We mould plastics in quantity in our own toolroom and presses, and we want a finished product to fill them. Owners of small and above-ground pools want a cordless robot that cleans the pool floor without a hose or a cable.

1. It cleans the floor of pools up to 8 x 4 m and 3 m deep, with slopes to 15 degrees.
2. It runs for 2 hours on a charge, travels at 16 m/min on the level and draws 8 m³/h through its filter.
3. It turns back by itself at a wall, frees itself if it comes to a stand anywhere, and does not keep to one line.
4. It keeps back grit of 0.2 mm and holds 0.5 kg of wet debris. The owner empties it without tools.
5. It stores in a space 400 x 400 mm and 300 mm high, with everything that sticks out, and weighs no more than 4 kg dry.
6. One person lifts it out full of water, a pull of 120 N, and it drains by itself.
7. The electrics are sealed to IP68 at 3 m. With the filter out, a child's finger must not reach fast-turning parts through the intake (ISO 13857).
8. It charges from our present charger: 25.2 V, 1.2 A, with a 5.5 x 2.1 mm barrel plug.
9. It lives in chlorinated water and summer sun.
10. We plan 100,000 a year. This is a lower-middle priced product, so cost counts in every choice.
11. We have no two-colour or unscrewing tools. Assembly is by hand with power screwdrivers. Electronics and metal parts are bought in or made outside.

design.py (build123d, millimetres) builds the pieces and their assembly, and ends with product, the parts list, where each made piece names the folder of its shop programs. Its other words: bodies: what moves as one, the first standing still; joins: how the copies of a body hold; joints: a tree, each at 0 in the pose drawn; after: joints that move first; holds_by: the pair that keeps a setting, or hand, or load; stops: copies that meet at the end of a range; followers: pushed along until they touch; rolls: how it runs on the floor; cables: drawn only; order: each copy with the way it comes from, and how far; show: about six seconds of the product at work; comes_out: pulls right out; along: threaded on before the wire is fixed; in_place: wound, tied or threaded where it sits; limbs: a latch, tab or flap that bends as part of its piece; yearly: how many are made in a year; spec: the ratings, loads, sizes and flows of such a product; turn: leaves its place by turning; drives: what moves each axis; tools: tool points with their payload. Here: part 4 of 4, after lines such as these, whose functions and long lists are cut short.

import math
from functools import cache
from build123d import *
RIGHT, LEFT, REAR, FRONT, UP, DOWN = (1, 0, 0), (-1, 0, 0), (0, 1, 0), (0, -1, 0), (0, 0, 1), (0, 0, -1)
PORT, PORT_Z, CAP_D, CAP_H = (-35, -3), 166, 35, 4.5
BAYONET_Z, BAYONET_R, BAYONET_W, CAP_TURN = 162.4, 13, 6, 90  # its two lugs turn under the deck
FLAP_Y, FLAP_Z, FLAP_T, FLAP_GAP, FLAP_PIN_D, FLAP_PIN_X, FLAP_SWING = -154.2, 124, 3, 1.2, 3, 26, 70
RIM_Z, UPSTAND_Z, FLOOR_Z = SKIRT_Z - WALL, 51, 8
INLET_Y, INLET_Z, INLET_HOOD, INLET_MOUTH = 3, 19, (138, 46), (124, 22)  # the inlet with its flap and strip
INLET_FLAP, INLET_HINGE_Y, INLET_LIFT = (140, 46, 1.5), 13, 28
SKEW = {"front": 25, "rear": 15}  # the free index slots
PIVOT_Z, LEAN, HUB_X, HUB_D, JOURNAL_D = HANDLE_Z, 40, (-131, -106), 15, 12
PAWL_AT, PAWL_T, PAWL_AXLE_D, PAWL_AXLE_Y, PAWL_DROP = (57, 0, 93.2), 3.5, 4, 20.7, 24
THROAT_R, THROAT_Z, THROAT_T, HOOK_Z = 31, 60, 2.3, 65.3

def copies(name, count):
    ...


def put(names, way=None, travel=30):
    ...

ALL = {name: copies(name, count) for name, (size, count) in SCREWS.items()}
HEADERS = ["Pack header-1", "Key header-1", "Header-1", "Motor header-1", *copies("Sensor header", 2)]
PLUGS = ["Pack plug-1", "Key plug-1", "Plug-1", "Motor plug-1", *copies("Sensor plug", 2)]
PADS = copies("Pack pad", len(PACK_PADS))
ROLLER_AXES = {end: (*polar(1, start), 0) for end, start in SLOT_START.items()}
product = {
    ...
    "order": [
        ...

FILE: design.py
        *(step for k, side, inward in ((1, [-v for v in ROLLER_AXES["front"]], REAR), (2, ROLLER_AXES["rear"], FRONT)) for step in (
            {"group": f"caster {k}", "steps": [put(f"Caster fork-{k}"), put(f"Caster roller-{k}", DOWN, 45), put(f"Roller pin-{k}", side, 40)]},
            put(f"@caster {k}", DOWN, 80), {"put": [f"Caster catch-{k}"], "path": [[12 * v for v in inward], [0, 0, 40]]})),
        {"group": "screen", "steps": [put("Screen tray-1"), put("Screen mesh-1", UP)]}, put("@screen", UP, 60), put("Foam pad-1", UP, 60), put("Foam tray-1", UP, 60),
        {"group": "main board", "steps": [put("Main board-1"), put(HEADERS, UP, 15)]},
        {"group": "key board", "steps": [put("Key board-1"), put("Key switch-1", UP, 15)]},
        {"group": "lid", "steps": [put("Housing lid-1"), put(["Light window-1", "Socket O-ring-1"], UP), put("Charge socket-1", UP), put(["Socket nut-1", "Button-1"], DOWN), put("Button collar-1", DOWN),
                                   put("@key board", DOWN), put(ALL["Key board screw"], DOWN)]},
        {"group": "power unit", "steps": [
            put("Dry housing-1"), put("Shaft seal-1", UP, 80), put("Shaft seal-2", UP, 80), put([*copies("Water probe", 2), "Reed sensor-1"], UP, 60), put(["Motor-1", "Motor shaft-1"], UP, 100),
            put(copies("Screw O-ring", 2), DOWN), put(copies("Motor screw", 2), DOWN), {"put": ["Gap filler-1"], "in_place": "poured"},
            put("Battery pack-1", UP), put([*PADS, "Desiccant-1"], UP), put("@main board", UP), put(ALL["Main board screw"], UP),
            put(PLUGS, UP),  # the key and charger plugs go in as the lid is brought near
            put("Housing seal-1", UP), put("@lid", UP), put(ALL["Lid screw"], UP), put("Pump hood-1", DOWN, 80), put(ALL["Hood screw"], DOWN, 70), put("Diverter-1", DOWN, 70), put("Pawl-1", DOWN, 70),
            put("Pump floor-1", DOWN, 45), put(ALL["Floor screw"], DOWN, 45), put("Impeller shim-1", DOWN), put("Impeller-1", DOWN), put("Impeller nut-1", DOWN), put("Guard-1", DOWN),
            put("Cage-1", DOWN, 50), put(ALL["Cage screw"], DOWN, 50)]},
        *({"group": f"{end} panel", "steps": [put(f"{end.title()} panel-1"), put(f"Outlet flap-{k}", inward, 40), put(f"Outlet sleeve-{k}", inward, 40)]} for k, end, inward in ((1, "front", REAR), (2, "rear", FRONT))),
        {"group": "port cap", "steps": [put("Port cap-1"), put("Port O-ring-1", DOWN, 10)]},
        {"group": "pendulum", "steps": [put("Pendulum-1"), put("Weight-1", LEFT), put("Weight washer-1", LEFT), put("Weight screw-1", LEFT), put("Magnet-1", RIGHT)]},
        {"group": "cover", "steps": [
            put("Shell-1"),
            *(step for end, outside, inward in (("front", FRONT, REAR), ("rear", REAR, FRONT)) for step in (
                {"put": [f"@{end} panel"], "path": [[60 * v for v in inward], [0, 0, -120]]}, put(f"{end.title()} trim-1", outside, 50))),
            put("Handle-1", UP, 40), put(ALL["Handle screw"], DOWN, 120), put("Deck trim-1", UP), put(ALL["Trim screw"], DOWN, 120), put("Deck-1", UP), put(ALL["Deck screw"], DOWN, 120),
            put("@power unit", DOWN, 140), put(ALL["Unit screw"], DOWN, 130), {"put": ["@pendulum"], "path": [[1.2, 0, 0], [0, -10, 0], [0, -24, -4], [0, 0, -120]]},
            put("Paddle shaft-1", LEFT, 75), put("Pendulum screw-1", LEFT, 85),
            put("Paddle-1", (0, math.sin(math.radians(LEAN)), math.cos(math.radians(LEAN))), 50), {**put("@port cap", UP), "turn": {"at": [*PORT, PORT_Z], "axis": [0, 0, 1], "angle": CAP_TURN}}]},
        put("@cover", UP, 80),
        put("Latch-1", RIGHT), put("Latch-2", LEFT),
        {"put": ["Latch pin-1", "Latch pin-3"], "path": [[0, 16, 0], [0, 0, -40]]}, {"put": ["Latch pin-2", "Latch pin-4"], "path": [[0, -16, 0], [0, 0, -40]]},
    ],
    "show": [
        {"light": True, "seconds": 0.3},
        {"move": {"impeller": 720, "rear flap": FLAP_SWING, "inlet flap": INLET_LIFT}, "seconds": 0.5},
        {"move": {"impeller": 2880, "roll": 400, "rear caster": SKEW["rear"]}, "seconds": 1.5, "steady": True},
        {"move": {"impeller": 3420, "paddle": LEAN}, "seconds": 0.4, "steady": True},
        {"move": {"rear flap": 0, "inlet flap": 0}, "seconds": 0.3},
        {"move": {"pawl": PAWL_DROP}, "seconds": 0.4},
        {"move": {"impeller": 3780, "pawl": 0}, "seconds": 0.5},
        {"move": {"impeller": 4320, "front flap": FLAP_SWING, "inlet flap": INLET_LIFT}, "seconds": 0.4, "steady": True},
        {"move": {"impeller": 5220, "paddle": 2 * LEAN, "roll": 300, "front caster": SKEW["front"], "rear caster": 0}, "seconds": 0.6, "steady": True},
        {"move": {"impeller": 7380, "roll": -100}, "seconds": 1.5, "steady": True},
    ],
    "spec": {"size": [315, 345, None], "grams": 3500, "volts": 22.2, "watts": 33, "ip": 68, "run_hours": 2,
             "loads": [{"on": "Handle-1", "newtons": 120, "way": [0, 1, 0], "at": [0, 163, 162]}],  # lifted out full of water
             "flows": [{"of": "water", "bar": 0.01, "in": [0, INLET_Y - 6, FLOOR_Z + 3], "out": [0, -48, 30], "open": {"inlet flap": INLET_LIFT}, "bore": 12},
                       {"of": "water", "bar": 0.04, "in": [0, 16, THROAT_Z + 4], "out": [6, 140, 105], "open": {"rear flap": FLAP_SWING}, "bore": 6}]},
}
